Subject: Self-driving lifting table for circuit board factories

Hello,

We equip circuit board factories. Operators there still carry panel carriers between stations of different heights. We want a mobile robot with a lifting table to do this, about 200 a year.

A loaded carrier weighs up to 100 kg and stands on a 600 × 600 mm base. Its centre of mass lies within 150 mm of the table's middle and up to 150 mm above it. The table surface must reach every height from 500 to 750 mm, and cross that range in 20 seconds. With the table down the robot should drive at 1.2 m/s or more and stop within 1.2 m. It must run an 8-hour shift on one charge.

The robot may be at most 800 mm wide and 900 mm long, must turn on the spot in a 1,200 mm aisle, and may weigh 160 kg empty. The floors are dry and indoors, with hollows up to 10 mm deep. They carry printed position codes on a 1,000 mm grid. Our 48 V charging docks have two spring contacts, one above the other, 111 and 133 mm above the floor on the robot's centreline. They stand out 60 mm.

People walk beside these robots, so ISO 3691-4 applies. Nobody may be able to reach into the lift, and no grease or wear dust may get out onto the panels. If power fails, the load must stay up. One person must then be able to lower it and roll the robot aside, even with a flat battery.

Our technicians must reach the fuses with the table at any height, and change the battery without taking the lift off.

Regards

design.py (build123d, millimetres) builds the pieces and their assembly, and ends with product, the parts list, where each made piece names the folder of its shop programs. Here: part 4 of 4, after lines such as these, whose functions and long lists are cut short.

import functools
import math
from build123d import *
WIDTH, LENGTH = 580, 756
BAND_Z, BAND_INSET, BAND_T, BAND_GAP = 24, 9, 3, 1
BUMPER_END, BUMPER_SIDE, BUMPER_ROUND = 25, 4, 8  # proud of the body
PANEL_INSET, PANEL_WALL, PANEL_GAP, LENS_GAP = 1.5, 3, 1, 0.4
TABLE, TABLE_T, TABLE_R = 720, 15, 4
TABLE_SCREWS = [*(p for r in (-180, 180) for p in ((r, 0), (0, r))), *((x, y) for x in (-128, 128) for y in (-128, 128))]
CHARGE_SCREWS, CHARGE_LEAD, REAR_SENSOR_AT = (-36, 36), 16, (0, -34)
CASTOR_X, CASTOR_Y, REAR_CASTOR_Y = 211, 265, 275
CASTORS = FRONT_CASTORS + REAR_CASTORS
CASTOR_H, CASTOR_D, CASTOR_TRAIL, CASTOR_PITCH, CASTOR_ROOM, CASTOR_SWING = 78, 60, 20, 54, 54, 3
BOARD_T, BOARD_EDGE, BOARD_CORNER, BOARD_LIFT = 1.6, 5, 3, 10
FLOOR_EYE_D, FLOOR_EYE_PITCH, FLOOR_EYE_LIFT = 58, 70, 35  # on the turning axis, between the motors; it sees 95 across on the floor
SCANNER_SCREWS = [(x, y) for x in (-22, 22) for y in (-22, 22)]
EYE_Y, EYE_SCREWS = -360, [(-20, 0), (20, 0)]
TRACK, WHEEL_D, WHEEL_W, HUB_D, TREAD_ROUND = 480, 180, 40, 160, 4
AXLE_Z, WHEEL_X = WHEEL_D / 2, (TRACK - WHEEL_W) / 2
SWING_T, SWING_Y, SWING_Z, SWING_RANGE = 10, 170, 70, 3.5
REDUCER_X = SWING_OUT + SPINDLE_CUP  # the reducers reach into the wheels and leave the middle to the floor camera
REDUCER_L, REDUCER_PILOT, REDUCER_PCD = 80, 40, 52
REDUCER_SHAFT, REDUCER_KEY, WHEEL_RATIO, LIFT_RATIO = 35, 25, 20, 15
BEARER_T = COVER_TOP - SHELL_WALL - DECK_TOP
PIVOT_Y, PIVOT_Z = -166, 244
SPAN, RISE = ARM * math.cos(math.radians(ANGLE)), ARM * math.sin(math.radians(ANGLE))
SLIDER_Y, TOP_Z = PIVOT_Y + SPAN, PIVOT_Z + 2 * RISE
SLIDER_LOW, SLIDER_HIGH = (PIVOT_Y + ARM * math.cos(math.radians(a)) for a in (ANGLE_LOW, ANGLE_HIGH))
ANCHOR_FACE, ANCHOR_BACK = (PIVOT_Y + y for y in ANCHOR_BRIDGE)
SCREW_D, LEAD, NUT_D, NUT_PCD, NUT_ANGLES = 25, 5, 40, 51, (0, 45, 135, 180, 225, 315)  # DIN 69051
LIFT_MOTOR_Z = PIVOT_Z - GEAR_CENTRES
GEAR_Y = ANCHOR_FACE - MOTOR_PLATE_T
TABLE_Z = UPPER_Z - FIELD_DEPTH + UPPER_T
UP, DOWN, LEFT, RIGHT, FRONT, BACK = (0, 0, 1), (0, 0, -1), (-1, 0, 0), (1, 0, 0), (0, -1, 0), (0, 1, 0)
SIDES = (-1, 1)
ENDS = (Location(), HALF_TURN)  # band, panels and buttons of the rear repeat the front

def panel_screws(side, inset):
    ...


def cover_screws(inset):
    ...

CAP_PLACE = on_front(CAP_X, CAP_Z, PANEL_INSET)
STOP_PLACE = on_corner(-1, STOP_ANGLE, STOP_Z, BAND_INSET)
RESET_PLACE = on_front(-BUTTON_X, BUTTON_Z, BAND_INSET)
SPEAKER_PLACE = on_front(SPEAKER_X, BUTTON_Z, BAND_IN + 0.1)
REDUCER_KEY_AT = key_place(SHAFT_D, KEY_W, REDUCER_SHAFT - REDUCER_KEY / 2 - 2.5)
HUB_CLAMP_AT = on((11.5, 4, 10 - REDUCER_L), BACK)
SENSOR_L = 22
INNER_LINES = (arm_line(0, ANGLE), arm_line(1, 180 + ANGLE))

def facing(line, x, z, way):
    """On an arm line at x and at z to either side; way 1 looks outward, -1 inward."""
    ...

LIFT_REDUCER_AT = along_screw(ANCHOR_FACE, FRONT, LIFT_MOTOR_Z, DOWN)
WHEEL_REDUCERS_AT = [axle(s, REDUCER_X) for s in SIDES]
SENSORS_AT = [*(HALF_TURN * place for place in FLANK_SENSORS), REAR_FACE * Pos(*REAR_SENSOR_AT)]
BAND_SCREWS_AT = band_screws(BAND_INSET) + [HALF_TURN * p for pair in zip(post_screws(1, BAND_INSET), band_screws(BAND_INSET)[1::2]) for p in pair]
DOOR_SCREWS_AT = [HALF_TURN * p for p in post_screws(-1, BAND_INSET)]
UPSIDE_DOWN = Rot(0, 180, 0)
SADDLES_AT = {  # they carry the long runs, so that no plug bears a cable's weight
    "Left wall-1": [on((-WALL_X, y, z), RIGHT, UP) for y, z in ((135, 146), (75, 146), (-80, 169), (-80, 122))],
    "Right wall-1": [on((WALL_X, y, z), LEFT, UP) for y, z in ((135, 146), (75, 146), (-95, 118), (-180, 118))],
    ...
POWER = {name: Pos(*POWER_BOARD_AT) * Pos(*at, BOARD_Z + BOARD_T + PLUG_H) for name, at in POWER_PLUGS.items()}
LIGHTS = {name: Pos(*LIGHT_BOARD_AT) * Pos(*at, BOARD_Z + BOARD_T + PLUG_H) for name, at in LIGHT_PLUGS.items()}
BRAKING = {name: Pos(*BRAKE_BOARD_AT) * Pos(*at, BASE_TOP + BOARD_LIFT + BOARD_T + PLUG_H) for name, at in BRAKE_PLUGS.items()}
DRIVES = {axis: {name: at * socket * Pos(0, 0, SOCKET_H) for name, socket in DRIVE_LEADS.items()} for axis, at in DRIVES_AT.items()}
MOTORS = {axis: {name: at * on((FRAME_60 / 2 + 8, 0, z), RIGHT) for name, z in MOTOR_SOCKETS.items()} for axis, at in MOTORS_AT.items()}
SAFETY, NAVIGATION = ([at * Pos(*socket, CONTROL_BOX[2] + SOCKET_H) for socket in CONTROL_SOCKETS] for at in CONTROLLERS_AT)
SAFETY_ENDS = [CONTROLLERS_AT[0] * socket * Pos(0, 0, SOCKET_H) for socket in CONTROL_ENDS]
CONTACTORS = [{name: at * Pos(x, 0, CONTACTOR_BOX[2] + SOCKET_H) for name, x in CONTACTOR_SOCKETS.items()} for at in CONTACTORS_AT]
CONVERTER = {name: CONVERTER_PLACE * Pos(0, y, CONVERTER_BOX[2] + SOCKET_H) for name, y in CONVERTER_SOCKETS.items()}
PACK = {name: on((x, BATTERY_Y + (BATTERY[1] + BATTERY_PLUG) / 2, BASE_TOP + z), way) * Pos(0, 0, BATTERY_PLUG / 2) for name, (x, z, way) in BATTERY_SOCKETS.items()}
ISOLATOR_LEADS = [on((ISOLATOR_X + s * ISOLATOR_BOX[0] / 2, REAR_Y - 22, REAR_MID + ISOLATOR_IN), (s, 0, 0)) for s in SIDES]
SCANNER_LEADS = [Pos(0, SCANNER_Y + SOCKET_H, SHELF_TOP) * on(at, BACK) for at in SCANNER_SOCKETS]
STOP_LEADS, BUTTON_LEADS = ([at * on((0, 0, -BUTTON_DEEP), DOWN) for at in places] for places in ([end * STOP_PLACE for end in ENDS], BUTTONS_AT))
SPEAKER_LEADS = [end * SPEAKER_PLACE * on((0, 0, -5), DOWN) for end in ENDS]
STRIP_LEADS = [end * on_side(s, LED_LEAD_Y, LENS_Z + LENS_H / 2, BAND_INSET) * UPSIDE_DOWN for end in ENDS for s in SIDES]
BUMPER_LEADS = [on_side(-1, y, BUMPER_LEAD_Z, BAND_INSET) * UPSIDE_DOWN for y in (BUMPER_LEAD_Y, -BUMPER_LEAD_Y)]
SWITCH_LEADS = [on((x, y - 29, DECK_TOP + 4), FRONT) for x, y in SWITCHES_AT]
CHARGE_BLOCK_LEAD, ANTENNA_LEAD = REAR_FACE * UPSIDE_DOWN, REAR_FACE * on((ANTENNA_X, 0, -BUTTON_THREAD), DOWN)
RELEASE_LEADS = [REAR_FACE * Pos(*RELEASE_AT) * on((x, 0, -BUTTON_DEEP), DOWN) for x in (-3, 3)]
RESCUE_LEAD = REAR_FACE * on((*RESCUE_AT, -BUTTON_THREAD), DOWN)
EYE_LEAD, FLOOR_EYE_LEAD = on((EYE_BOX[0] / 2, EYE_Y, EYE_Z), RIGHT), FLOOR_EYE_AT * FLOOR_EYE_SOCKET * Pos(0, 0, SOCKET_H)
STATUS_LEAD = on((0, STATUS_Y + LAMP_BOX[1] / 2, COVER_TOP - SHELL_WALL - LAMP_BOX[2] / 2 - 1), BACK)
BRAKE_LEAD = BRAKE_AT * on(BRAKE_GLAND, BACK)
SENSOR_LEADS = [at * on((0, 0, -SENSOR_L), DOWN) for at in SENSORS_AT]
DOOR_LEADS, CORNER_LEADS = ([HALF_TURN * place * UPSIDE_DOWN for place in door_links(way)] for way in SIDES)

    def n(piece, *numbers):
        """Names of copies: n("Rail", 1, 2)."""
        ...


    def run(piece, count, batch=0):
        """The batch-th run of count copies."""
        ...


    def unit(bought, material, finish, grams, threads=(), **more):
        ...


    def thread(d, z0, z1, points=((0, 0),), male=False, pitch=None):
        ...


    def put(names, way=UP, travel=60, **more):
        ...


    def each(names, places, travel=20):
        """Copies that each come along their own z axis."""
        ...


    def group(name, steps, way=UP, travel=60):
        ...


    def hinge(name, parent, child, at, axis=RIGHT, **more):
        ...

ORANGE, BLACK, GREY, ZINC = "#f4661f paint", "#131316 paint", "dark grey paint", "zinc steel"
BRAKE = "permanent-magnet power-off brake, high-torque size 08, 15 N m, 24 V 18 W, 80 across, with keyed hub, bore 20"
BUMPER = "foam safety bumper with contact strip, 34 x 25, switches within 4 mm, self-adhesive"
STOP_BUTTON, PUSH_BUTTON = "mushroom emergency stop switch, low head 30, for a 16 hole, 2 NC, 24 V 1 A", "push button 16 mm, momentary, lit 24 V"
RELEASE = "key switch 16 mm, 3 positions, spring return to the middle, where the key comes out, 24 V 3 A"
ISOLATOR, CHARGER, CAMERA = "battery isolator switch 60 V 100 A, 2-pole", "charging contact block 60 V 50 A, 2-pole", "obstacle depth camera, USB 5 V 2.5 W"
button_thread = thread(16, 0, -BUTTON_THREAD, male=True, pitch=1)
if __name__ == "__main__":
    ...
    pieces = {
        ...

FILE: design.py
        "Board post": unit("hexagon standoff M3 x 10, male and female", "brass", "brass", 2, thread(3, 0, -6, male=True) + thread(3, BOARD_LIFT, 3)),
        "Cover post": unit("hexagon standoff M4 x 10, male and female", "steel", ZINC, 4, thread(4, 0, -8, male=True) + thread(4, BEARER_T, 3)),
        "Camera post": unit("hexagon standoff M4 x 35, male and female", "steel", ZINC, 9, thread(4, 0, -6, male=True) + thread(4, FLOOR_EYE_LIFT, 3)),
        "Battery": unit("LiFePO4 battery pack 48 V 20 Ah in a steel case, with protection board (BMS), thermistors, 30 A fuse and a charge port that is dead off the dock", "steel", "#2b4a7a paint", 12000),
        "Servo drive": unit("servo drive 48 V, 15 A, 30 A peak, CAN, with 24 V supply for logic and brake, safe torque off, encoder output, two current limit inputs and brake release input", "aluminium", "dark grey paint", 350),
        "Navigation controller": unit("navigation controller 24 V 15 W with inertial sensor, radio, CAN, Ethernet and audio", "aluminium", "aluminium", 520),
        "Safety controller": unit("safety controller 24 V 4 W, two channels, with speed monitoring", "PC-ABS", "yellow plastic", 300),
        "Contactor": unit("DC contactor 60 V 50 A with mirror contact, coil 24 V 2 W", "PBT-GF30", "black plastic", 190),
        "Converter": unit("DC converter 48 V to 24 V, 5 A, sealed", "aluminium", "aluminium", 170),
        "Scanner": unit("laser scanner 24 V 3 W, 270 degrees, Ethernet and two safety outputs", "PC", "black plastic", 260, thread(4, 0, 7, SCANNER_SCREWS)),
        "Obstacle camera": unit(CAMERA, "aluminium", "black paint", 60, thread(4, 0, 7, EYE_SCREWS)), "Camera lens": unit(CAMERA, "glass", "#f0e6d2 plastic", 1),
        "Floor camera": unit("floor code camera 24 V 3 W with ring light, Ethernet", "aluminium", "black paint", 140),
        "Screw brake": unit(BRAKE, "steel", ZINC, 650), "Brake armature": unit(BRAKE, "steel", "blackened steel", 370),
        "Guard sensor": unit("infrared safety distance sensor 24 V 0.5 W, flat fan of 120 degrees to 600 mm, two tested outputs, M12 x 1", "PC", "black plastic", 12, thread(12, 0, -SENSOR_L, male=True, pitch=1)),
        "Sensor nut": unit("panel nut M12 x 1", "brass", "nickel", 3, thread(12, 0, 3, pitch=1)),
        "Limit switch": unit("inductive limit switch 24 V, 4 mm range on all metals (factor 1), NC", "PBT-GF30", "yellow plastic", 15),
        "Height switch": unit("inductive safety sensor 24 V, 4 mm range on all metals, two outputs", "PBT-GF30", "yellow plastic", 15),
        "Stop button": unit(STOP_BUTTON, "PA6", "black plastic", 10, button_thread), "Stop head": unit(STOP_BUTTON, "PA6", "#d8242c plastic", 6),
        "Push button": unit(PUSH_BUTTON, "PA6", "black plastic", 9, button_thread), "Button cap": unit(PUSH_BUTTON, "PC", "#8a6a28 plastic", 1),
        "Release switch": unit(RELEASE, "PA6", "black plastic", 10, button_thread), "Release lock": unit(RELEASE, "zinc", "nickel", 2),
        "Rescue socket": unit("panel socket for a 16 hole, 2 pins, keyed, 24 V 7 A", "zinc", "nickel", 12, button_thread),
        "Panel nut": unit("panel nut M16 x 1", "brass", "nickel", 2, thread(16, 0, 3, pitch=1)),
        "Antenna": unit("dual wireless LAN antenna, stud M16 x 1", "ABS", "black plastic", 25, button_thread),
        "Isolator": unit(ISOLATOR, "PA6-GF30", "black plastic", 130, thread(22, 0, 10, male=True, pitch=1.5) + thread(3, 18, 11)), "Isolator knob": unit(ISOLATOR, "PA6", "red plastic", 9),
        "Isolator nut": unit("panel nut M22 x 1.5", "brass", "nickel", 8, thread(22, 0, 4, pitch=1.5)),
        "Charge block": unit(CHARGER, "PA6-GF30", "black plastic", 90, thread(4, 0, 9, [(x, 0) for x in CHARGE_SCREWS])),
        "Plus contact": unit(CHARGER, "copper", "copper", 45), "Minus contact": unit(CHARGER, "copper", "copper", 45),
        "Speaker": unit("sealed mylar speaker, 28 across, 8 ohm, 1 W", "steel", "black paint", 6),
        "Light strip": unit("LED strip 24 V 2 W, white, 8 wide, self-adhesive", "silicone", "white plastic", 6),
        "Status lamp": unit("LED status lamp module 24 V 0.5 W, self-adhesive", "PC", "white plastic", 12),
        "Contact strip": unit(f"{BUMPER}, 1080 long, 8.2 kilohm at its end", "polyurethane foam", "#161618 rubber", 260),
        "Left contact strip": unit(f"{BUMPER}, 400 long, wired through", "polyurethane foam", "#161618 rubber", 86),
        "Door contact strip": unit(f"{BUMPER}, 280 long, wired through", "polyurethane foam", "#161618 rubber", 88),
        "Right contact strip": unit(f"{BUMPER}, 400 long, 8.2 kilohm at its end", "polyurethane foam", "#161618 rubber", 86),
    }

    bodies = {
        "frame": n("Base plate"),
        "nut bar": n("Nut bar") + n("Ball nut") + run("Nut screw", 6) + run("Nut bar screw", 8) + n("Carriage", 1, 2) + n("Pivot pin", 3, 4) + n("Pin screw", 3, 4),
        "lift screw": n("Ball screw") + n("Brake armature") + n("Brake key") + run("Thrust bearing inner", 2) + n("Lock nut") + n("Gear") + n("Gear key") + n("Gear screw")
        + n("End bearing inner") + n("End circlip"),
        "drive gear": n("Lift reducer output") + n("Gear", 2) + n("Reducer key", 3) + n("Gear screw", 2),
        "lift rotor": n("Motor rotor", 3) + n("Lift reducer input") + n("Hub clamp screw", 3),
        "upper bar": n("Upper bar") + run("Upper bar screw", 8) + n("Carriage", 3, 4) + n("Pivot pin", 5, 6) + n("Pin screw", 5, 6),
        "platform": n("Upper plate") + n("Table") + run("Table screw", len(TABLE_SCREWS)) + run("Top lug", 2) + run("Lug screw", 4) + n("Rail", 3, 4) + run("Rail screw", 8, 1)
        + n("Pivot pin", 7, 8) + n("Pin screw", 7, 8) + n("Bellows flange", 2) + run("Flange screw", 8, 1) + run("Clamp strip", 4, 1) + run("Clamp screw", 12, 1),
    }
    for k, stage in enumerate(("lower", "upper")):
        bodies[f"{stage} inner arms"] = run("Inner arm", 2, k) + run("Cross tube", 2, k) + run("Inner bush", 6, k) + run("Shim", 6, k)
        bodies[f"{stage} outer arms"] = run("Outer arm", 2, k) + run("Outer bush", 2, k) + run("Shim", 2, k + 6) + run("Cross shaft", 2, k) + run("Shaft washer", 4, k) + run("Shaft screw", 4, k)

    # The nut drives the lower outer arms; every other lift joint follows through the loops and couples.
    travel = [SLIDER_Y - SLIDER_LOW, SLIDER_Y - SLIDER_HIGH]
    joints = [
        {"name": "lift", "type": "slide", "on": "frame", "moves": "nut bar", "at": [0, SLIDER_Y, PIVOT_Z], "axis": list(FRONT), "range": travel},
        hinge("lift screw", "frame", "lift screw", (0, ANCHOR_FACE, PIVOT_Z), BACK),
        hinge("drive gear", "frame", "drive gear", (0, GEAR_Y, LIFT_MOTOR_Z), BACK),
        hinge("lift rotor", "frame", "lift rotor", (0, ANCHOR_FACE + REDUCER_L, LIFT_MOTOR_Z), BACK),
        hinge("anchor pivot", "frame", "lower inner arms", (0, PIVOT_Y, PIVOT_Z)),
        hinge("nut pivot", "nut bar", "lower outer arms", (0, SLIDER_Y, PIVOT_Z)),
        hinge("rear knee", "lower inner arms", "upper outer arms", (0, SLIDER_Y, PIVOT_Z + RISE)),
        hinge("front knee", "lower outer arms", "upper inner arms", (0, PIVOT_Y, PIVOT_Z + RISE)),
        hinge("table pivot", "upper outer arms", "platform", (0, PIVOT_Y, TOP_Z)),
        {"name": "upper slide", "type": "slide", "on": "platform", "moves": "upper bar", "at": [0, SLIDER_Y, TOP_Z], "axis": list(FRONT), "range": travel},
    ]
    loops = [{"between": [f"{stage} inner arms", f"{stage} outer arms"], "at": list(line.position), "axis": list(RIGHT)} for stage, line in zip(("lower", "upper"), INNER_LINES)]
    loops.append({"between": ["upper inner arms", "upper bar"], "at": [0, SLIDER_Y, TOP_Z], "axis": list(RIGHT)})
    couples = [
        {"follows": "lift screw", "drive": "lift", "ratio": 360 / LEAD, "between": ["Ball screw-1", "Ball nut-1"], "unit": True},
        {"follows": "drive gear", "drive": "lift screw", "ratio": -1, "between": ["Gear-2", "Gear-1"]},
        {"follows": "lift rotor", "drive": "drive gear", "ratio": LIFT_RATIO, "between": ["Lift reducer input-1", "Lift reducer output-1"], "unit": True},
    ]
    stops = [{"joint": "lift", "at": travel[0], "between": ["Cross shaft-1", "Buffer-1"]}, {"joint": "lift", "at": travel[1], "between": ["Nut bar-1", "Buffer-3"]}]
    # Lifting 100 kg off the bottom takes 13.3 kN with friction, and 2.1 kN at the top. Motor and gearing give 17.5 N m, or 19.8 kN.
    # The drive's current limit follows the encoder's height, so that the table stalls under 125 kg anywhere. Behind that, the two height switches
    # step it down through the safety controller: 18 kN to 16 degrees, 11.5 kN to 36, and 4.8 kN above or with a switch dead. Blocked on these
    # steps the table pushes 4.2 kN at most: 180 MPa in the arms, 45 N m on a carriage.
    # Brake and encoder reach the screw through keyed steel only: the brake holds 30 N m there against the load's 8, with 55 MPa in the hardened, greased teeth.
    # A second brake, on the screw itself, holds 15 N m. It is a friction brake: it opens under load, and falling in at full speed it slips,
    # so the reducer sees 23 of its 44 N m at most. At each start-up the drive pulls against each brake alone, and the encoder shows that it holds.
    drives = [
        {"joint": "lift", "by": ["Motor-3", "Motor rotor-3"], "rated": 16000, "peak": 18000, "speed": 16.7, "brake": True},
    ]
    joins = [["Base plate-1", c, "weld"] for c in n("Left wall") + n("Right wall") + run("Band bracket", 6) + run("Door post", 2)]  # MAG fillet welds
    for k, wall in enumerate(("Left wall-1", "Right wall-1"), 1):
        bracket, clevis, rib, guide = (f"{piece}-{k}" for piece in ("Castor bracket", "Clevis", "Clevis rib", "Battery guide"))
        joins += [["Base plate-1", c, "weld"] for c in (bracket, clevis, rib, guide)] + [[bracket, wall, "weld"], [rib, wall, "weld"], [rib, clevis, "weld"], ["Cable bridge-1", wall, "weld"]]
        joins += [[nut, bracket, "weld"] for nut in run("Castor nut", 4, k - 1)] + [[nut, wall, "weld"] for nut in run("Deck nut", 4, k - 1)]
    joins += [[dowel, "Deck-1", "press"] for dowel in run("Deck dowel", 4)] + [[dowel, "Anchor bar-1", "press"] for dowel in run("Plate dowel", 2)]
    joins += [[f"Grommet-{k + 1}", "Left wall-1" if k < 2 else "Right wall-1", "snap"] for k in range(4)]
    joins += [["Motor rotor-3", "Lift reducer input-1", "clamp"], ["Brake key-1", "Ball screw-1", "press"], ["Gear key-1", "Ball screw-1", "press"], ["Reducer key-3", "Lift reducer output-1", "press"]]
    joins += [["End bearing inner-1", "Ball screw-1", "press"], ["End circlip-1", "Ball screw-1", "snap"], ["Service cap-1", "Front cover-1", "snap"]]
    saddle_seats = [seat for seat, places in SADDLES_AT.items() for _ in places]
    saddles = {seat: [f"Cable saddle-{k}" for k, other in enumerate(saddle_seats, 1) if other == seat] for seat in SADDLES_AT}
    joins += [[saddle, seat, "glue"] for seat, names in saddles.items() for saddle in names]
    joins += [["Status lamp-1", "Top cover-1", "glue"], ["Status lens-1", "Status lamp-1", "glue"]]
    for k in (0, 1):
        inner = run("Inner arm", 2, k)
        joins += [[arm, tube, "weld"] for arm in inner for tube in run("Cross tube", 2, k)]
        joins += [[b, arm, "press"] for b, arm in zip(run("Inner bush", 6, k) + run("Outer bush", 2, k), inner * 3 + run("Outer arm", 2, k))]
        panels = n("Button panel", k + 1) + n("Speaker panel", k + 1)
        joins += [[lens, panel, "glue"] for lens, panel in zip(run("Light lens", 2, k), panels)]
    corner_bands = ["Band-1", "Band-1", "Button band-1", "Speaker band-1"]
    bumpers = {"Band-1": "Contact strip-1", "Button band-1": "Right contact strip-1", "Speaker band-1": "Left contact strip-1", "Battery door-1": "Door contact strip-1"}
    joins += [[c, band, "glue"] for c, band in zip(run("Light strip", 4) + run("Speaker", 2), corner_bands + corner_bands[1::2])]
    joins += [[strip, band, "glue"] for band, strip in bumpers.items()]

    wheels = []
    for k, (s, side) in enumerate(zip(SIDES, ("left", "right"))):
        one = lambda *names: [f"{name}-{k + 1}" for name in names]
        arm, boss, seat, hub, output, rotor, sun = one("Swing arm", "Swing boss", "Castor seat", "Wheel hub", "Wheel reducer output", "Motor rotor", "Wheel reducer input")
        bodies[f"{side} swing arm"] = [arm, boss, seat, *one("Spindle", "Wheel reducer", "Motor", "Wheel circlip"), *run("Swing bush", 2, k), *run("Spindle screw", 4, k),
                                       *run("Reducer screw", 4, k), *run("Motor screw", 4, k), *run("Wheel bearing inner", 2, k), *n("Castor plate", k + 3), *run("Castor screw", 4, k + 2)]
        bodies[f"{side} wheel"] = [hub, output, *one("Tread", "Reducer key", "Drive flange"), *run("Hub screw", 4, k), *run("Wheel bearing outer", 2, k)]
        bodies[f"{side} rotor"] = [rotor, sun, *one("Hub clamp screw")]
        joints += [
            hinge(f"{side} suspension", "frame", f"{side} swing arm", (s * CASTOR_X, SWING_Y, SWING_Z), range=[-SWING_RANGE, SWING_RANGE], holds_by="load"),  # it follows 13 of unevenness
            hinge(f"{side} wheel", f"{side} swing arm", f"{side} wheel", (s * TRACK / 2, 0, AXLE_Z)),
            hinge(f"{side} rotor", f"{side} swing arm", f"{side} rotor", (s * (REDUCER_X - REDUCER_L), 0, AXLE_Z)),
        ]
        couples.append({"follows": f"{side} rotor", "drive": f"{side} wheel", "ratio": WHEEL_RATIO, "between": [sun, output], "unit": True})
        drives.append({"joint": f"{side} wheel", "by": [*one("Motor"), rotor], "rated": 23, "peak": 44, "speed": 900, "brake": True})
        stops += [{"joint": f"{side} suspension", "at": way * SWING_RANGE, "between": [arm, stop]} for way, stop in zip((1, -1), run("Swing buffer", 2, k))]
        joins += [[boss, arm, "weld"], [seat, arm, "weld"], [rotor, sun, "clamp"], [*one("Tread"), hub, "overmould"], [*one("Reducer key"), output, "press"]]
        joins += [[c, boss, "press"] for c in run("Swing bush", 2, k)] + [[c, hub, "press"] for c in run("Wheel bearing outer", 2, k)]
        joins.append([*one("Wheel circlip", "Spindle"), "snap"])
        wheels.append([f"{side} wheel", *one("Tread")])
    for k, ((x, y), carrier) in enumerate(zip(CASTORS, ("frame", "frame", "left swing arm", "right swing arm")), 1):
        bodies[f"castor fork {k}"], bodies[f"castor wheel {k}"] = n("Castor fork", k), n("Castor wheel", k)
        joints += [hinge(f"castor swivel {k}", carrier, f"castor fork {k}", (x, y, CASTOR_H), UP), hinge(f"castor wheel {k}", f"castor fork {k}", f"castor wheel {k}", (x, y + CASTOR_TRAIL, CASTOR_D / 2))]
        wheels.append([f"castor wheel {k}", f"Castor wheel-{k}"])

    def gear_motor(reducer, k, motor, at):
        back = tuple(-Plane(at).z_dir)
        return [put([f"{reducer}{part}-{k}" for part in ("", " input", " output")]), *each(n("Reducer key", motor), [at * REDUCER_KEY_AT], 4),
                put(n("Motor", motor) + n("Motor rotor", motor), back, 35),
                put(run("Motor screw", 4, motor - 1), back, 20), *each(n("Hub clamp screw", motor), [at * HUB_CLAMP_AT], 40)]

    def drive_unit(k):
        one = lambda *names: [f"{name}-{k + 1}" for name in names]
        out, inward = (SIDES[k], 0, 0), (-SIDES[k], 0, 0)
        near, far = run("Swing bush", 2, k)
        wheel = [put(one("Wheel hub")), put(one("Tread"), out, 45), *(put([f"Wheel bearing {r}-{2 * k + i}" for r in ("inner", "outer")], out, 35) for i in (1, 2))]
        steps = [
            put(one("Swing arm")), put(one("Swing boss"), inward, 30), put(one("Castor seat"), DOWN, 15), put([near], inward, 15), put([far], out, 15),
            put(one("Spindle"), out, 10), put(run("Spindle screw", 4, k), inward, 25),
            *group(f"gear motor {k + 1}", gear_motor("Wheel reducer", k + 1, k + 1, WHEEL_REDUCERS_AT[k]), inward, 75), put(run("Reducer screw", 4, k), out, 30),
            *group(f"wheel {k + 1}", wheel, out, 60), put(one("Wheel circlip"), out, 25), put(one("Drive flange"), out, 45), put(run("Hub screw", 4, k), out, 25),
        ]
        return [{"group": f"drive unit {k + 1}", "steps": steps}, {"put": [f"@drive unit {k + 1}"], "path": [[0, 0, 42], [SIDES[k] * 290, 0, 0]]},
                put(one("Swing pin"), out, 80), put(one("Swing washer"), inward, 19), {"put": one("Swing nut"), "path": [[-SIDES[k] * 17, 0, 0], [0, 100, 0], [0, 0, 150]]}]

    def inner_frame(k):
        left, right = run("Inner arm", 2, k)
        places = facing(INNER_LINES[k], 0, 1, -1) + 2 * facing(INNER_LINES[k], 0, 1, 1)
        return [put([left]), put(run("Cross tube", 2, k), RIGHT, 10), put([right], RIGHT, 10), *each(run("Inner bush", 6, k), places, 12)]

    def outer_arm(k, way):
        return group(f"outer arm {k}", [put(n("Outer arm", k)), put(n("Outer bush", k), (-way[0], 0, 0), 12)], way, 20)

    def pins(first, shim):
        return [put(n("Shim", shim, shim + 1), FRONT if first in (1, 7) else BACK, 40),
                put(n("Pivot pin", first), LEFT, 45), put(n("Pivot pin", first + 1), RIGHT, 45), put(n("Pin screw", first, first + 1), FRONT if first in (1, 7) else BACK, 20)]

    def shaft_ends(k):
        return [put(run(piece, 4, k)[i::2], way, 20) for piece in ("Shaft washer", "Shaft screw") for i, way in enumerate((LEFT, RIGHT))]

    def corner_fittings(k, i):
        """Light, panel, and buttons or speaker, at the front (k = 0) or the rear."""
        end, y, s, number = ENDS[k], SIDES[k], SIDES[i], 2 * k + i + 1
        corner, seats, panel = (-y * s, y, 0), [end * p for p in panel_screws(s, BAND_INSET)], ("Button panel", "Speaker panel")[i]
        steps = [put(n("Light strip", number), corner, 15), *each(run("Panel spacer", 2, number - 1), seats, 6)]
        steps += group(f"corner {number}", [put(n(panel, k + 1)), put(n("Light lens", number), corner, 15)], corner, 60) + each(run("Panel screw", 2, number - 1), seats, 14)
        if s > 0:
            return steps + each(n("Speaker", k + 1), [end * SPEAKER_PLACE * UPSIDE_DOWN], 8)
        for j, (body, cap, place) in enumerate((("Stop button", "Stop head", STOP_PLACE), ("Push button", "Button cap", RESET_PLACE))):
            steps += [put(n(body, k + 1) + n(cap, k + 1), tuple(Plane(end * place).z_dir), 32), *each(n("Panel nut", 2 * k + j + 1), [end * place * UPSIDE_DOWN], 28)]
        return steps

    def band_unit(band, fittings, way, travel):
        return group(band[:-2].lower(), [put([band]), put([bumpers[band]], DOWN, 30), *fittings], way, travel)

    def rear_corner(i):
        sensor = each(n("Guard sensor", i + 1) + n("Sensor nut", i + 1), [SENSORS_AT[i], SENSORS_AT[i] * UPSIDE_DOWN], 25)
        return band_unit(corner_bands[2 + i], corner_fittings(1, i) + sensor, (-SIDES[i], 1, 0), 70) + each(run("Band screw", 2, 2 + i), BAND_SCREWS_AT[4 + 2 * i :], 10)

    lift_unit = [
        put(n("Deck")), put(saddles["Deck-1"][:-4], DOWN), put(saddles["Deck-1"][-4:]),
        put(n("Rail", 1, 2)), put(run("Rail screw", 8)), put(n("Carriage", 1, 2), BACK, 110),
        put(n("Deck dowel", 1, 2), UP, 15), put(n("Anchor bar")), put(run("Anchor screw", 4), DOWN, 30), put(run("Plate dowel", 2), FRONT, 15),
        put(run("Limit switch", 2) + run("Height switch", 2)), put(run("Switch screw", 8)),
        put(run("Stop block", 2), UP, 85), put(n("Block screw", 3, 4, 5, 6), DOWN, 25), put(n("Screw brake"), UP, 85), put(run("Magnet screw", 4), BACK, 40),
        put(n("Buffer", 1, 2), UP, 15), put(n("Buffer", 3, 4), BACK, 15),
        *group("screw", [
            put(n("Ball screw") + n("Ball nut")), put(n("Nut bar"), FRONT, 320), put(run("Nut screw", 6), BACK, 25), put(n("Brake key"), UP, 8), put(n("Brake armature"), FRONT, 120),
        ], BACK, 370),
        put(run("Nut bar screw", 8), UP, 45), *(put(n("Thrust bearing inner", i) + n("Thrust bearing outer", i), FRONT, 75) for i in (1, 2)), put(n("Lock nut"), FRONT, 45),
        put(n("Thrust shim"), FRONT, 45), {"put": n("Motor plate"), "path": [[0, -45, 0], [0, 0, 150]]}, put(run("Plate screw", 4), FRONT, 20),
        {"group": "lift motor", "steps": gear_motor("Lift reducer", 1, 3, LIFT_REDUCER_AT)}, {"put": ["@lift motor"], "path": [[0, 48, 0], [0, 0, -80]]}, put(run("Lift reducer screw", 4), FRONT, 15),
        put(n("Gear key"), UP, 8), put(n("Gear"), FRONT, 32), put(n("Gear", 2), FRONT, 32), put(n("Gear screw"), UP, 25), put(n("Gear screw", 2), DOWN, 25),
        put(run("Guard spacer", 2), UP, 10), put(n("Gear guard"), UP, 95), put(run("Guard screw", 2), UP, 20), put(n("Gear case"), DOWN, 80), put(run("Case screw", 4), DOWN, 15),
        put(n("End bearing inner") + n("End bearing outer"), BACK, 20), put(n("End circlip"), BACK, 8),
        put(n("End block"), BACK, 45), put(n("Deck dowel", 3, 4), DOWN, 20), put(n("Block screw", 1, 2), DOWN, 25),
        *group("lower frame", inner_frame(0), UP, 100), *pins(1, 1),
        put(n("Cross shaft", 2), LEFT, 215), put(n("Shim", 3), LEFT, 20), put(n("Shim", 4), RIGHT, 20), *outer_arm(2, RIGHT), put(n("Cross shaft", 1), LEFT, 20), put(n("Shim", 12), LEFT, 215),
        *group("upper frame", inner_frame(1), LEFT, 215), put(n("Shim", 11), LEFT, 20), *outer_arm(1, LEFT), *shaft_ends(0), *pins(3, 13),
        put(n("Cross shaft", 3, 4), LEFT, 215), put(n("Shim", 5, 9), LEFT, 20), put(n("Shim", 6, 10), RIGHT, 20), *outer_arm(3, LEFT), *outer_arm(4, RIGHT), *shaft_ends(1),
        put(n("Upper bar"), UP, 50), *pins(5, 7),
        *group("upper plate", [
            put(n("Upper plate")), put(n("Rail", 3, 4), DOWN), put(run("Rail screw", 8, 1), DOWN, 20), put(n("Carriage", 3, 4), BACK, 110), put(run("Top lug", 2), DOWN), put(run("Lug screw", 4), UP, 30),
        ], UP, 70),
        *pins(7, 15), put(run("Upper bar screw", 8), DOWN, 40), put(run("Prop screw", 2), UP, 25),
    ]
    # In service the lift stays on the frame. Fuses and drives lie behind the front cover, four screws, with the table at any height.
    # The rear panel comes off on the loops of its leads and is laid on the rear cover. Through its opening the battery's three plugs and the door's
    # two links are drawn; the door comes off, two screws, and the battery slides out between the corner bands, which stay on with all their leads.
    # The bands go on before the shell, so their leads are plugged from above. Gears, screw brake and props lie behind the bellows' lower cuff.
    order = [
        put(n("Base plate")), put(run("Band bracket", 6)), put(run("Door post", 2)), put(run("Battery guide", 2)), put(run("Clevis", 2)),
        *(step for k, wall in enumerate(("Left wall", "Right wall")) for step in group(wall.lower(), [put(n(wall)), put(run("Deck nut", 4, k), DOWN, 170)])),
        put(n("Castor bracket"), LEFT, 140), put(n("Castor bracket", 2), RIGHT, 140), put(run("Castor nut", 8), UP, 10), put(run("Clevis rib", 2), UP, 60), put(n("Cable bridge"), UP, 130),
        put(n("Grommet", 1, 2), RIGHT, 12), put(n("Grommet", 3, 4), LEFT, 12),
        put(run("Board post", 4, 2), UP, 10), put(n("Brake board"), UP, 170), put(run("Board screw", 4, 2)),
        put(run("Camera post", 2), UP, 10), put(n("Converter") + n("Floor camera"), UP, 170), put(run("Floor screw", 4)), put(run("Battery stud", 2), UP, 10), put(run("Tray spacer", 4)),
        *(step for seat in ("Left wall-1", "Right wall-1") for step in each(saddles[seat], SADDLES_AT[seat], 160)), put(saddles["Cable bridge-1"]),
        put(run("Contactor", 2), LEFT, 20), put(run("Contactor screw", 4), LEFT, 12),
        put(n("Safety controller"), LEFT), put(n("Navigation controller"), RIGHT), put(n("Controller screw", 1, 2), LEFT), put(n("Controller screw", 3, 4), RIGHT),
        put(run("Swing buffer", 4), UP, 10), *drive_unit(0), *drive_unit(1), put(n("Left mudguard") + n("Right mudguard"), UP, 170), put(run("Mudguard screw", 4), UP, 12),
        *(put([f"Castor {part}-{k}" for part in ("plate", "fork", "wheel")], DOWN, 60) for k in range(1, 5)), put(run("Castor screw", 16), DOWN, 50),
        *group("lift", lift_unit, UP, 80), put(run("Deck screw", 8), UP, 30), put(run("Cover post", 8), UP, 12),
        {"group": "tray", "steps": [
            put(n("Tray")), put(run("Drive stud", 3)), put(run("Servo drive", 3), FRONT, 160), put(run("Drive screw", 3)),
            put(run("Board post", 8)), put(n("Power board") + n("Light board")), put(run("Board screw", 8)),
        ]},
        {"put": ["@tray"], "path": [[0, 0, 2], [0, -45, 0], [0, 0, 36], [0, -250, 0]]}, put(run("Tray screw", 4), UP, 200),
        *group("sensors", [put(n("Sensor shelf")), put(n("Scanner")), put(n("Obstacle camera") + n("Camera lens")), put(run("Sensor screw", 6), DOWN, 12)], UP, 120), put(run("Shelf screw", 4)),

        put(n("Battery"), BACK, 330), put(run("Battery screw", 2), UP, 150),
        *band_unit("Band-1", corner_fittings(0, 0) + corner_fittings(0, 1), FRONT, 380), *each(run("Band screw", 4), BAND_SCREWS_AT, 10), *rear_corner(0), *rear_corner(1),
        *band_unit("Battery door-1", [], BACK, 30), *each(run("Door screw", 2), DOOR_SCREWS_AT, 10),
        put(n("Lower shell"), UP, 570), put(run("Shell washer", 4), UP, 5), put(run("Shell screw", 4), UP, 15),
        *({"put": run(piece, count, k), "path": [[0, 0, 25], [0, -SIDES[k] * 260, 0]]} for piece, count in (("Cover bearer", 2), ("Bearer screw", 4)) for k in (0, 1)),
        *group("rear panel", [
            put(n("Rear panel")), put(n("Isolator"), FRONT, 22), put(n("Isolator nut"), BACK, 20), put(n("Isolator knob"), BACK, 12), put(n("Knob screw"), BACK, 14),
            put(n("Charge block") + n("Plus contact") + n("Minus contact"), BACK, 20),
            put(run("Charge screw", 2), FRONT, 12), put(n("Push button", 3) + n("Button cap", 3), BACK, 32), put(n("Antenna") + n("Rescue socket"), BACK, 16),
            put(n("Release switch") + n("Release lock"), BACK, 32), put(n("Panel nut", 5, 6, 7, 8), FRONT, 28), put(n("Guard sensor", 3), BACK, 25), put(n("Sensor nut", 3), FRONT, 25),
        ], BACK), put(run("Rear screw", 4), BACK, 12),
        *each(run("Panel spacer", 4, 2), cover_screws(BAND_INSET), 6),
        put(n("Front cover"), FRONT, 30), *each(run("Cover screw", 4), cover_screws(PANEL_INSET), 14), *each(n("Service cap"), [CAP_PLACE], 10),
        *group("top cover", [put(n("Top cover")), put(n("Status lamp"), DOWN, 30), put(n("Status lens"), UP, 8)], UP, 460), put(n("Rear cover"), UP, 460),
        put(n("Bellows flange"), UP, 430), put(run("Flange screw", 8), UP, 25),
        put(n("Bellows"), UP, 430), *group("table", [put(n("Table")), put(n("Bellows flange", 2), DOWN, 20), put(run("Flange screw", 8, 1), DOWN, 25)], UP, 30), put(run("Table screw", len(TABLE_SCREWS)), UP, 30),
        *(put(n(piece, *numbers), way, 90) for k, way in enumerate((FRONT, RIGHT, BACK, LEFT))
          for piece, numbers in (("Clamp strip", (k + 1, k + 5)), ("Clamp screw", [3 * k + i + j for i in (1, 2, 3) for j in (0, 12)]))),
    ]

    def cable(d, finish, start, corners, end, body="frame"):
        """From a socket on that body to one on the frame, with a round bend at each corner."""
        # Each has several cores and a latching plug at both ends
        points, radius = [start.position, *map(Vector, corners), end.position], 3.5 * d
        ways = [(b - a).normalized() for a, b in zip(points, points[1:])]
        through = [(body, points[0], ways[0])]
        for corner, before, after in zip(points[1:], ways, ways[1:]):
            half = math.radians(before.get_angle(after)) / 2
            reach, crown = radius * math.tan(half), (after - before).normalized() * radius * (1 / math.cos(half) - 1)
            through += [("frame", corner - before * reach, before), ("frame", corner + crown, (before + after).normalized()), ("frame", corner + after * reach, after)]
        through.append(("frame", points[-1], ways[-1]))
        return {"d": d, "finish": finish, "through": [[carrier, list(point), list(way)] for carrier, point, way in through]}

    # Rails
    #   48 V, 30 A: battery (BMS and fuse) - isolator - power board. The charge block feeds the battery's own charge port, 20 A.
    #   48 V, 3 x 20 A: power board - two contactors in series - a fuse for each servo drive.
    #   48 V, 1 A: a fuse, 47 ohm and a relay on the power board bridge the second contactor, only while the drives precharge.
    #   48 V, 5 A: power board, ahead of the contactors - converter.
    #   24 V, 5 A: converter - light board, fused 3 A for the two controllers and their sensors, 2 A for the lamps, 3 A for drives' logic and all four brakes.
    #   24 V, 3 A: rescue socket - light board; an outside pack feeds the drives' logic and the brakes of a dead robot.
    # Loads and inputs
    #   Left, right and lift motor, 10 A (30 A peak), and the 24 V brake of each: its servo drive, 15 A (30 A peak); orange cable.
    #   The lift's cable, held to 10 A, runs through the brake board. Its three relays are pulled by the safety controller's torque-on output;
    #   dead, their normally closed contacts put 1 ohm on each phase, which needs no supply, drive or controller.
    #   Their encoders: the same drive; green cable. Drives and BMS hang on the navigation controller's CAN bus.
    #   Two stop buttons, two reset buttons, two bumpers, the scanner's safety outputs, three guard sensors and two height switches: safety controller; yellow cables.
    #   It also reads each drive's encoder output, both contactors' mirror contacts and the bus voltage, and won't start on a welded contact.
    #   It allows 1.4 m/s forward with the table down and 0.3 m/s with it up. The robot reverses at 0.2 m/s only while the rear guard sensor sees
    #   400 free, and turns freely only while both flank sensors see 250 free. Otherwise, as in docking, it creeps at 0.05 m/s and 4 degrees a second.
    #   With 4 to switch and 80 ms of delay, a stop from that takes 9 of the 17 that the bumper gives at the ends, and 5.8 of the 6.5 at the flanks.
    #   The rear bumper's three strips lie in series, so the robot won't run with the battery door off.
    #   Ramps are watched: 1.2 m/s2 with the table down and in any emergency stop, else 0.5. The inertial sensor stops the robot if its body pitches.
    #   After a stop the safety controller cuts the torque, the brake board's relays and both contactor coils, and all four brakes fall in.
    #   Release switch, by key and only while held: to the left it frees the wheels, to the right both brakes of the lift. Its supply runs through
    #   a second normally closed contact of each relay, so it is dead unless the torque is off and all three phases are on their resistors.
    #   100 kg then sinks at 2 mm/s at the top and 60 mm/s at the bottom, with the motor under 1100 rpm and 12 V, and 150 J in each resistor.
    #   Scanner data, both cameras, both limit switches, on button, antenna and speakers: navigation controller.
    #   Four light strips and status lamp: a transistor each on the light board, switched by the navigation controller.
    #   Screw brake, 0.75 A: a transistor on the light board, switched by the safety controller while the lift moves, or by the release switch.
    #   There is no fan: the drives give their heat to the aluminium tray.
    HEAVY, SERVO, DATA, STOPS, SIGNAL = "black rubber", "orange plastic", "green plastic", "yellow plastic", "grey plastic"
    cables = [
        # 48 V, 2 x 4 mm2; the rear panel's leads lie in loops
        cable(8, HEAVY, PACK["power"], [(-45, 291, 90), (-45, 324, 138)], ISOLATOR_LEADS[0]),
        cable(8, HEAVY, ISOLATOR_LEADS[1], [(132, 324, 138), (132, 265, 138), (132, 265, 46), (132, 205, 46), (132, 205, 146), (132, -38, 146), (132, -66, 120), (132, -212, 120), (18, -250, 120)], POWER["battery"]),
        cable(8, HEAVY, PACK["charge"], [(115, 291, 65), (115, 291, 122), (0, 291, 122)], CHARGE_BLOCK_LEAD),
        cable(8, HEAVY, POWER["first contactor"], [(46, -250, 145), (58, -176, 145)], CONTACTORS[0]["main"]),
        cable(8, HEAVY, POWER["second contactor"], [(74, -250, 105), (48, -102, 145)], CONTACTORS[1]["main"]),
        # 48 V, 2 x 1.5 mm2
        cable(6, HEAVY, POWER["left"], [(44, -190, 100), (-20, -240, 150), (-118, -242, 150)], DRIVES["left"]["supply"]),
        cable(6, HEAVY, POWER["lift"], [(70, -190, 92), (3, -235, 92), (-3, -242, 140), (-86, -242, 140)], DRIVES["lift"]["supply"]),
        cable(6, HEAVY, POWER["right"], [(96, -190, 85), (96, -264, 85), (-4, -264, 85), (-4, -264, 128), (-54, -242, 128)], DRIVES["right"]["supply"]),
        # Converter and 24 V, 0.75 mm2
        cable(4, HEAVY, POWER["converter"], [(16, -190, 100), (110, -145, 100), (110, -74, 100)], CONVERTER["in"]),
        cable(4, HEAVY, CONVERTER["out"], [(66, -74, 105), (22, -161, 105)], LIGHTS["supply"]),
        cable(4, HEAVY, LIGHTS["safety"], [(58, -161, 100), (78, -213, 140), (78, -213, 178), (-205, -213, 178), (-205, -134, 134)], SAFETY[7]),
        cable(4, HEAVY, LIGHTS["navigation"], [(74, -161, 100), (92, -213, 135), (92, -213, 178), (210, -213, 178), (210, -134, 134)], NAVIGATION[7]),
        # 24 V for the drives' logic and brakes, with the two release lines, 4 x 0.34 mm2
        cable(3.5, HEAVY, LIGHTS["drives"], [(-20, -134, 80), (-10, -160, 80), (-18, -275, 86), (-44, -275, 86)], DRIVES["right"]["24 V in"]),
        cable(3.5, HEAVY, DRIVES["right"]["24 V out"], [(-64, -274, 62), (-76, -274, 86)], DRIVES["lift"]["24 V in"]),
        cable(3.5, HEAVY, DRIVES["lift"]["24 V out"], [(-96, -274, 62), (-108, -274, 86)], DRIVES["left"]["24 V in"]),
        cable(3.5, HEAVY, RESCUE_LEAD, [(-98, 305, 150), (-71, 305, 150)], RELEASE_LEADS[0]),
        cable(3.5, HEAVY, RELEASE_LEADS[1], [(-65, 304, 150), (-123, 304, 130), (-123, 270, 130), (-123, 270, 46), (-123, 230, 46), (-123, 230, 146), (-126, -35, 146), (-128, -62, 124), (-128, -115, 124), (-100, -115, 94), (-36, -115, 94), (-20, -151, 94)], LIGHTS["release"]),
        cable(3.5, HEAVY, BRAKING["interlock"], [(-5, -69, 72), (-11, -123, 72)], LIGHTS["interlock"]),
        cable(3.5, HEAVY, BRAKE_LEAD, [(-36, -87, 112), (2, -125, 112)], LIGHTS["screw brake"]),
        # Motors with their brakes, 4 x 1 + 2 x 0.34 mm2, and encoders
        cable(7, SERVO, MOTORS["left"]["motor"], [(-98, -95, 90), (-98, -95, 165), (-118, -142, 165)], DRIVES["left"]["motor"], "left swing arm"),
        cable(5, DATA, MOTORS["left"]["encoder"], [(-52, -75, 90), (-66, -75, 145), (-66, -125, 145), (-118, -164, 145)], DRIVES["left"]["encoder"], "left swing arm"),
        cable(7, SERVO, MOTORS["right"]["motor"], [(98, -105, 90), (-54, -105, 86), (-54, -80, 145), (-54, -142, 145)], DRIVES["right"]["motor"], "right swing arm"),
        cable(5, DATA, MOTORS["right"]["encoder"], [(52, -113, 90), (-35, -113, 85), (-35, -135, 118), (-54, -164, 118)], DRIVES["right"]["encoder"], "right swing arm"),
        cable(7, SERVO, MOTORS["lift"]["motor"], [(-109, -2, 169), (-109, -69, 169)], BRAKING["motor"]),
        cable(7, SERVO, BRAKING["drive"], [(-119, -69, 136), (-86, -142, 130)], DRIVES["lift"]["motor"]),
        cable(5, DATA, MOTORS["lift"]["encoder"], [(-132, 44, 169), (-132, -164, 169), (-86, -164, 160)], DRIVES["lift"]["encoder"]),
        # Stop circuit
        cable(4, STOPS, STOP_LEADS[0], [(-223, -301, 114), (-223, -178, 114)], SAFETY[0]),
        cable(4, STOPS, STOP_LEADS[1], [(221, 297, 114), (221, 297, 165), (215, 218, 177), (-203, 218, 177), (-203, 165, 187), (-203, -112, 187), (-203, -112, 154)], SAFETY[11]),
        cable(3, STOPS, BUTTON_LEADS[0], [(-167, -314, 109), (-167, -314, 134), (-200, -314, 134), (-200, -178, 134)], SAFETY[1]),
        cable(3, STOPS, BUTTON_LEADS[1], [(167, 314, 109), (167, 314, 150), (205, 213, 177), (-198, 213, 177), (-198, 165, 187), (-198, -90, 187), (-198, -90, 134)], SAFETY[13]),
        cable(3, STOPS, BUMPER_LEADS[0], [(-200, -160, 42), (-200, -156, 114)], SAFETY[3]),
        cable(3, STOPS, BUMPER_LEADS[1], [(-265, 160, 42), (-265, 160, 160), (-203, 160, 177), (-203, -90, 177), (-203, -90, 114)], SAFETY[12]),
        *(cable(3, STOPS, door, [(-s * 97, 342, 42), (-s * 171, 334, 42)], corner) for s, door, corner in zip(SIDES, DOOR_LEADS, CORNER_LEADS)),
        cable(4, STOPS, SCANNER_LEADS[0], [(-14, -230, 116), (-210, -230, 116), (-210, -230, 154), (-210, -178, 154)], SAFETY[2]),
        cable(3, STOPS, SENSOR_LEADS[0], [(245, 200, 61.5), (245, 207, 165), (200, 207, 186), (-192, 207, 186), (-192, 10, 186), (-170, -35, 154)], SAFETY_ENDS[4]),
        cable(3, STOPS, SENSOR_LEADS[1], [(-245, 200, 61.5), (-245, 200, 160), (-198, 165, 181), (-198, -70, 181), (-209, -112, 181), (-209, -112, 114)], SAFETY[9]),
        cable(3, STOPS, SENSOR_LEADS[2], [(0, 312, 156), (-60, 312, 166), (-118, 312, 166), (-118, 270, 166), (-118, 270, 46), (-118, 207, 46), (-118, 207, 181), (-192, 207, 181), (-192, 15, 181), (-154, -25, 154)], SAFETY_ENDS[3]),
        cable(3, STOPS, DRIVES["left"]["stop"], [(-118, -222, 115), (-205, -222, 108), (-205, -156, 105), (-205, -156, 134)], SAFETY[4]),
        cable(3, STOPS, DRIVES["lift"]["stop"], [(-86, -222, 120), (-210, -222, 120), (-210, -156, 120), (-210, -156, 154)], SAFETY[5]),
        cable(3, STOPS, DRIVES["right"]["stop"], [(-54, -222, 125), (-215, -222, 125), (-215, -134, 114)], SAFETY[6]),
        cable(3, STOPS, CONTACTORS[0]["coil"], [(74, -176, 164), (74, -207, 182), (-214, -207, 182), (-214, -112, 134)], SAFETY[10]),
        cable(3, STOPS, CONTACTORS[1]["coil"], [(74, -102, 164), (74, -207, 187), (-199, -207, 187), (-195, -90, 180), (-195, -90, 154)], SAFETY[14]),
        cable(3, STOPS, POWER["precharge"], [(116, -200, 128), (100, -219, 150), (100, -219, 178), (-100, -219, 178), (-100, -236, 114), (-162, -236, 114)], SAFETY_ENDS[2]),
        cable(3, STOPS, SWITCH_LEADS[2], [(-85, 141, 206), (-110, 141, 206), (-110, 95, 206), (-122, 75, 206), (-122, -130, 206), (-118, -130, 182), (-118, -218, 182), (-154, -218, 182), (-154, -218, 154)], SAFETY_ENDS[0]),
        cable(3, STOPS, SWITCH_LEADS[3], [(-85, 89, 206), (-116, 85, 206), (-116, -135, 206), (-112, -135, 184), (-112, -219, 187), (-170, -219, 187), (-170, -219, 154)], SAFETY_ENDS[1]),
        # CAN, Ethernet and sensors
        cable(4, DATA, NAVIGATION[4], [(203, -156, 134), (203, -207, 177), (30, -207, 177), (-54, -204, 177)], DRIVES["right"]["bus in"]),
        cable(4, DATA, DRIVES["right"]["bus out"], [(-54, -186, 118), (-86, -204, 118)], DRIVES["lift"]["bus in"]),
        cable(4, DATA, DRIVES["lift"]["bus out"], [(-86, -186, 118), (-118, -204, 118)], DRIVES["left"]["bus in"]),
        cable(4, DATA, PACK["data"], [(-65, 291, 175), (-78, 195, 170), (-78, 170, 178), (-78, -130, 178), (-118, -186, 135)], DRIVES["left"]["bus out"]),
        cable(4, DATA, SAFETY[8], [(-205, -134, 154), (-205, -213, 187), (215, -213, 187), (215, -134, 114)], NAVIGATION[8]),
        cable(4, DATA, SCANNER_LEADS[1], [(14, -262, 116), (14, -240, 150), (25, -218, 183), (220, -218, 183), (220, -178, 114)], NAVIGATION[2]),
        cable(4, DATA, EYE_LEAD, [(90, -360, 109), (90, -238, 109), (200, -238, 109), (200, -178, 134)], NAVIGATION[1]),
        cable(4, DATA, FLOOR_EYE_LEAD, [(0, -108, 97), (18, -108, 94), (70, -108, 94), (125, -150, 113), (125, -225, 113), (210, -225, 113), (210, -156, 114)], NAVIGATION[5]),
        cable(3, DATA, SWITCH_LEADS[0], [(85, -60, 206), (112, -135, 206), (112, -135, 183), (112, -212, 183), (200, -212, 183), (200, -112, 154)], NAVIGATION[9]),
        cable(3, DATA, SWITCH_LEADS[1], [(85, 141, 206), (120, 80, 206), (120, -130, 206), (118, -130, 183), (118, -208, 183), (206, -208, 183), (206, -112, 134)], NAVIGATION[10]),
        # Antenna, on button, speakers and lights
        cable(3, SIGNAL, ANTENNA_LEAD, [(-98, 322, 122), (-135, 322, 122), (-135, 270, 122), (-135, 270, 46), (-135, 218, 46), (-135, 218, 187), (195, 218, 187), (195, -90, 187), (195, -90, 154)], NAVIGATION[12]),
        cable(3, SIGNAL, BUTTON_LEADS[2], [(-68, 307, 122), (-130, 307, 122), (-130, 270, 122), (-130, 270, 46), (-130, 213, 46), (-130, 213, 182), (199, 213, 182), (199, -90, 182), (199, -90, 134)], NAVIGATION[13]),
        cable(3, SIGNAL, SPEAKER_LEADS[0], [(183, -335, 109), (195, -240, 125), (195, -178, 154)], NAVIGATION[0]),
        cable(3, SIGNAL, SPEAKER_LEADS[1], [(-183, 335, 109), (-195, 240, 160), (-195, 218, 182), (203, 218, 182), (203, -90, 182), (203, -90, 114)], NAVIGATION[14]),
        cable(4, SIGNAL, LIGHTS["control"], [(92, -161, 104), (110, -232, 104), (226, -232, 104), (226, -134, 154)], NAVIGATION[6]),
        cable(2.5, SIGNAL, STRIP_LEADS[0], [(-262, -230, 64), (-262, -213, 150), (-215, -213, 183), (66, -213, 183), (66, -195, 105), (18, -125, 105)], LIGHTS["front left"]),
        cable(2.5, SIGNAL, STRIP_LEADS[1], [(262, -230, 64), (262, -230, 111), (130, -230, 111), (130, -140, 111), (34, -125, 111)], LIGHTS["front right"]),
        cable(2.5, SIGNAL, STRIP_LEADS[2], [(268, 230, 64), (268, 230, 160), (192, 170, 177), (192, 0, 177), (180, -25, 152), (124, -35, 152), (124, -66, 122), (124, -125, 122), (50, -125, 105)], LIGHTS["rear right"]),
        cable(2.5, SIGNAL, STRIP_LEADS[3], [(-268, 230, 64), (-268, 230, 160), (-192, 170, 176), (-192, 20, 176), (-180, -5, 152), (-134, -30, 152), (-134, -62, 118), (-134, -103, 118), (-105, -103, 95), (66, -103, 95), (66, -125, 95)], LIGHTS["rear left"]),
        cable(2.5, SIGNAL, STATUS_LEAD, [(0, -210, 208), (0, -210, 185), (82, -210, 185), (82, -125, 175)], LIGHTS["status"]),
    ]

    product = {
        "name": "Mobile robot with a scissor lifting table",
        "yearly": 200,
        "pieces": pieces, "bodies": bodies, "joins": joins, "joints": joints, "loops": loops, "couples": couples, "stops": stops, "drives": drives, "cables": cables, "order": order,
        "slings": [["Bellows-1", "frame", "platform"]],  # its cloth would be taut at 850 long
        "rolls": {"along": list(FRONT), "wheels": wheels},
        "tools": [{"on": "Table-1", "at": [0, 0, TABLE_Z + TABLE_T], "payload_kg": 100}],
        "carries": [{"on": ["Table-1"], "newtons": 1000}],
        "show": [
            {"move": {"lift": travel[0]}, "seconds": 1.1}, {"light": True, "move": {"roll": 500}, "seconds": 1.8}, {"light": True, "move": {"lift": travel[1]}, "seconds": 2},
            {"move": {"lift": 0}, "seconds": 1.2},
        ],
        "spec": {"grams": 130000, "size": [TABLE, LENGTH + 2 * BUMPER_END, TABLE_Z + TABLE_T], "volts": 48, "run_hours": 8},
    }
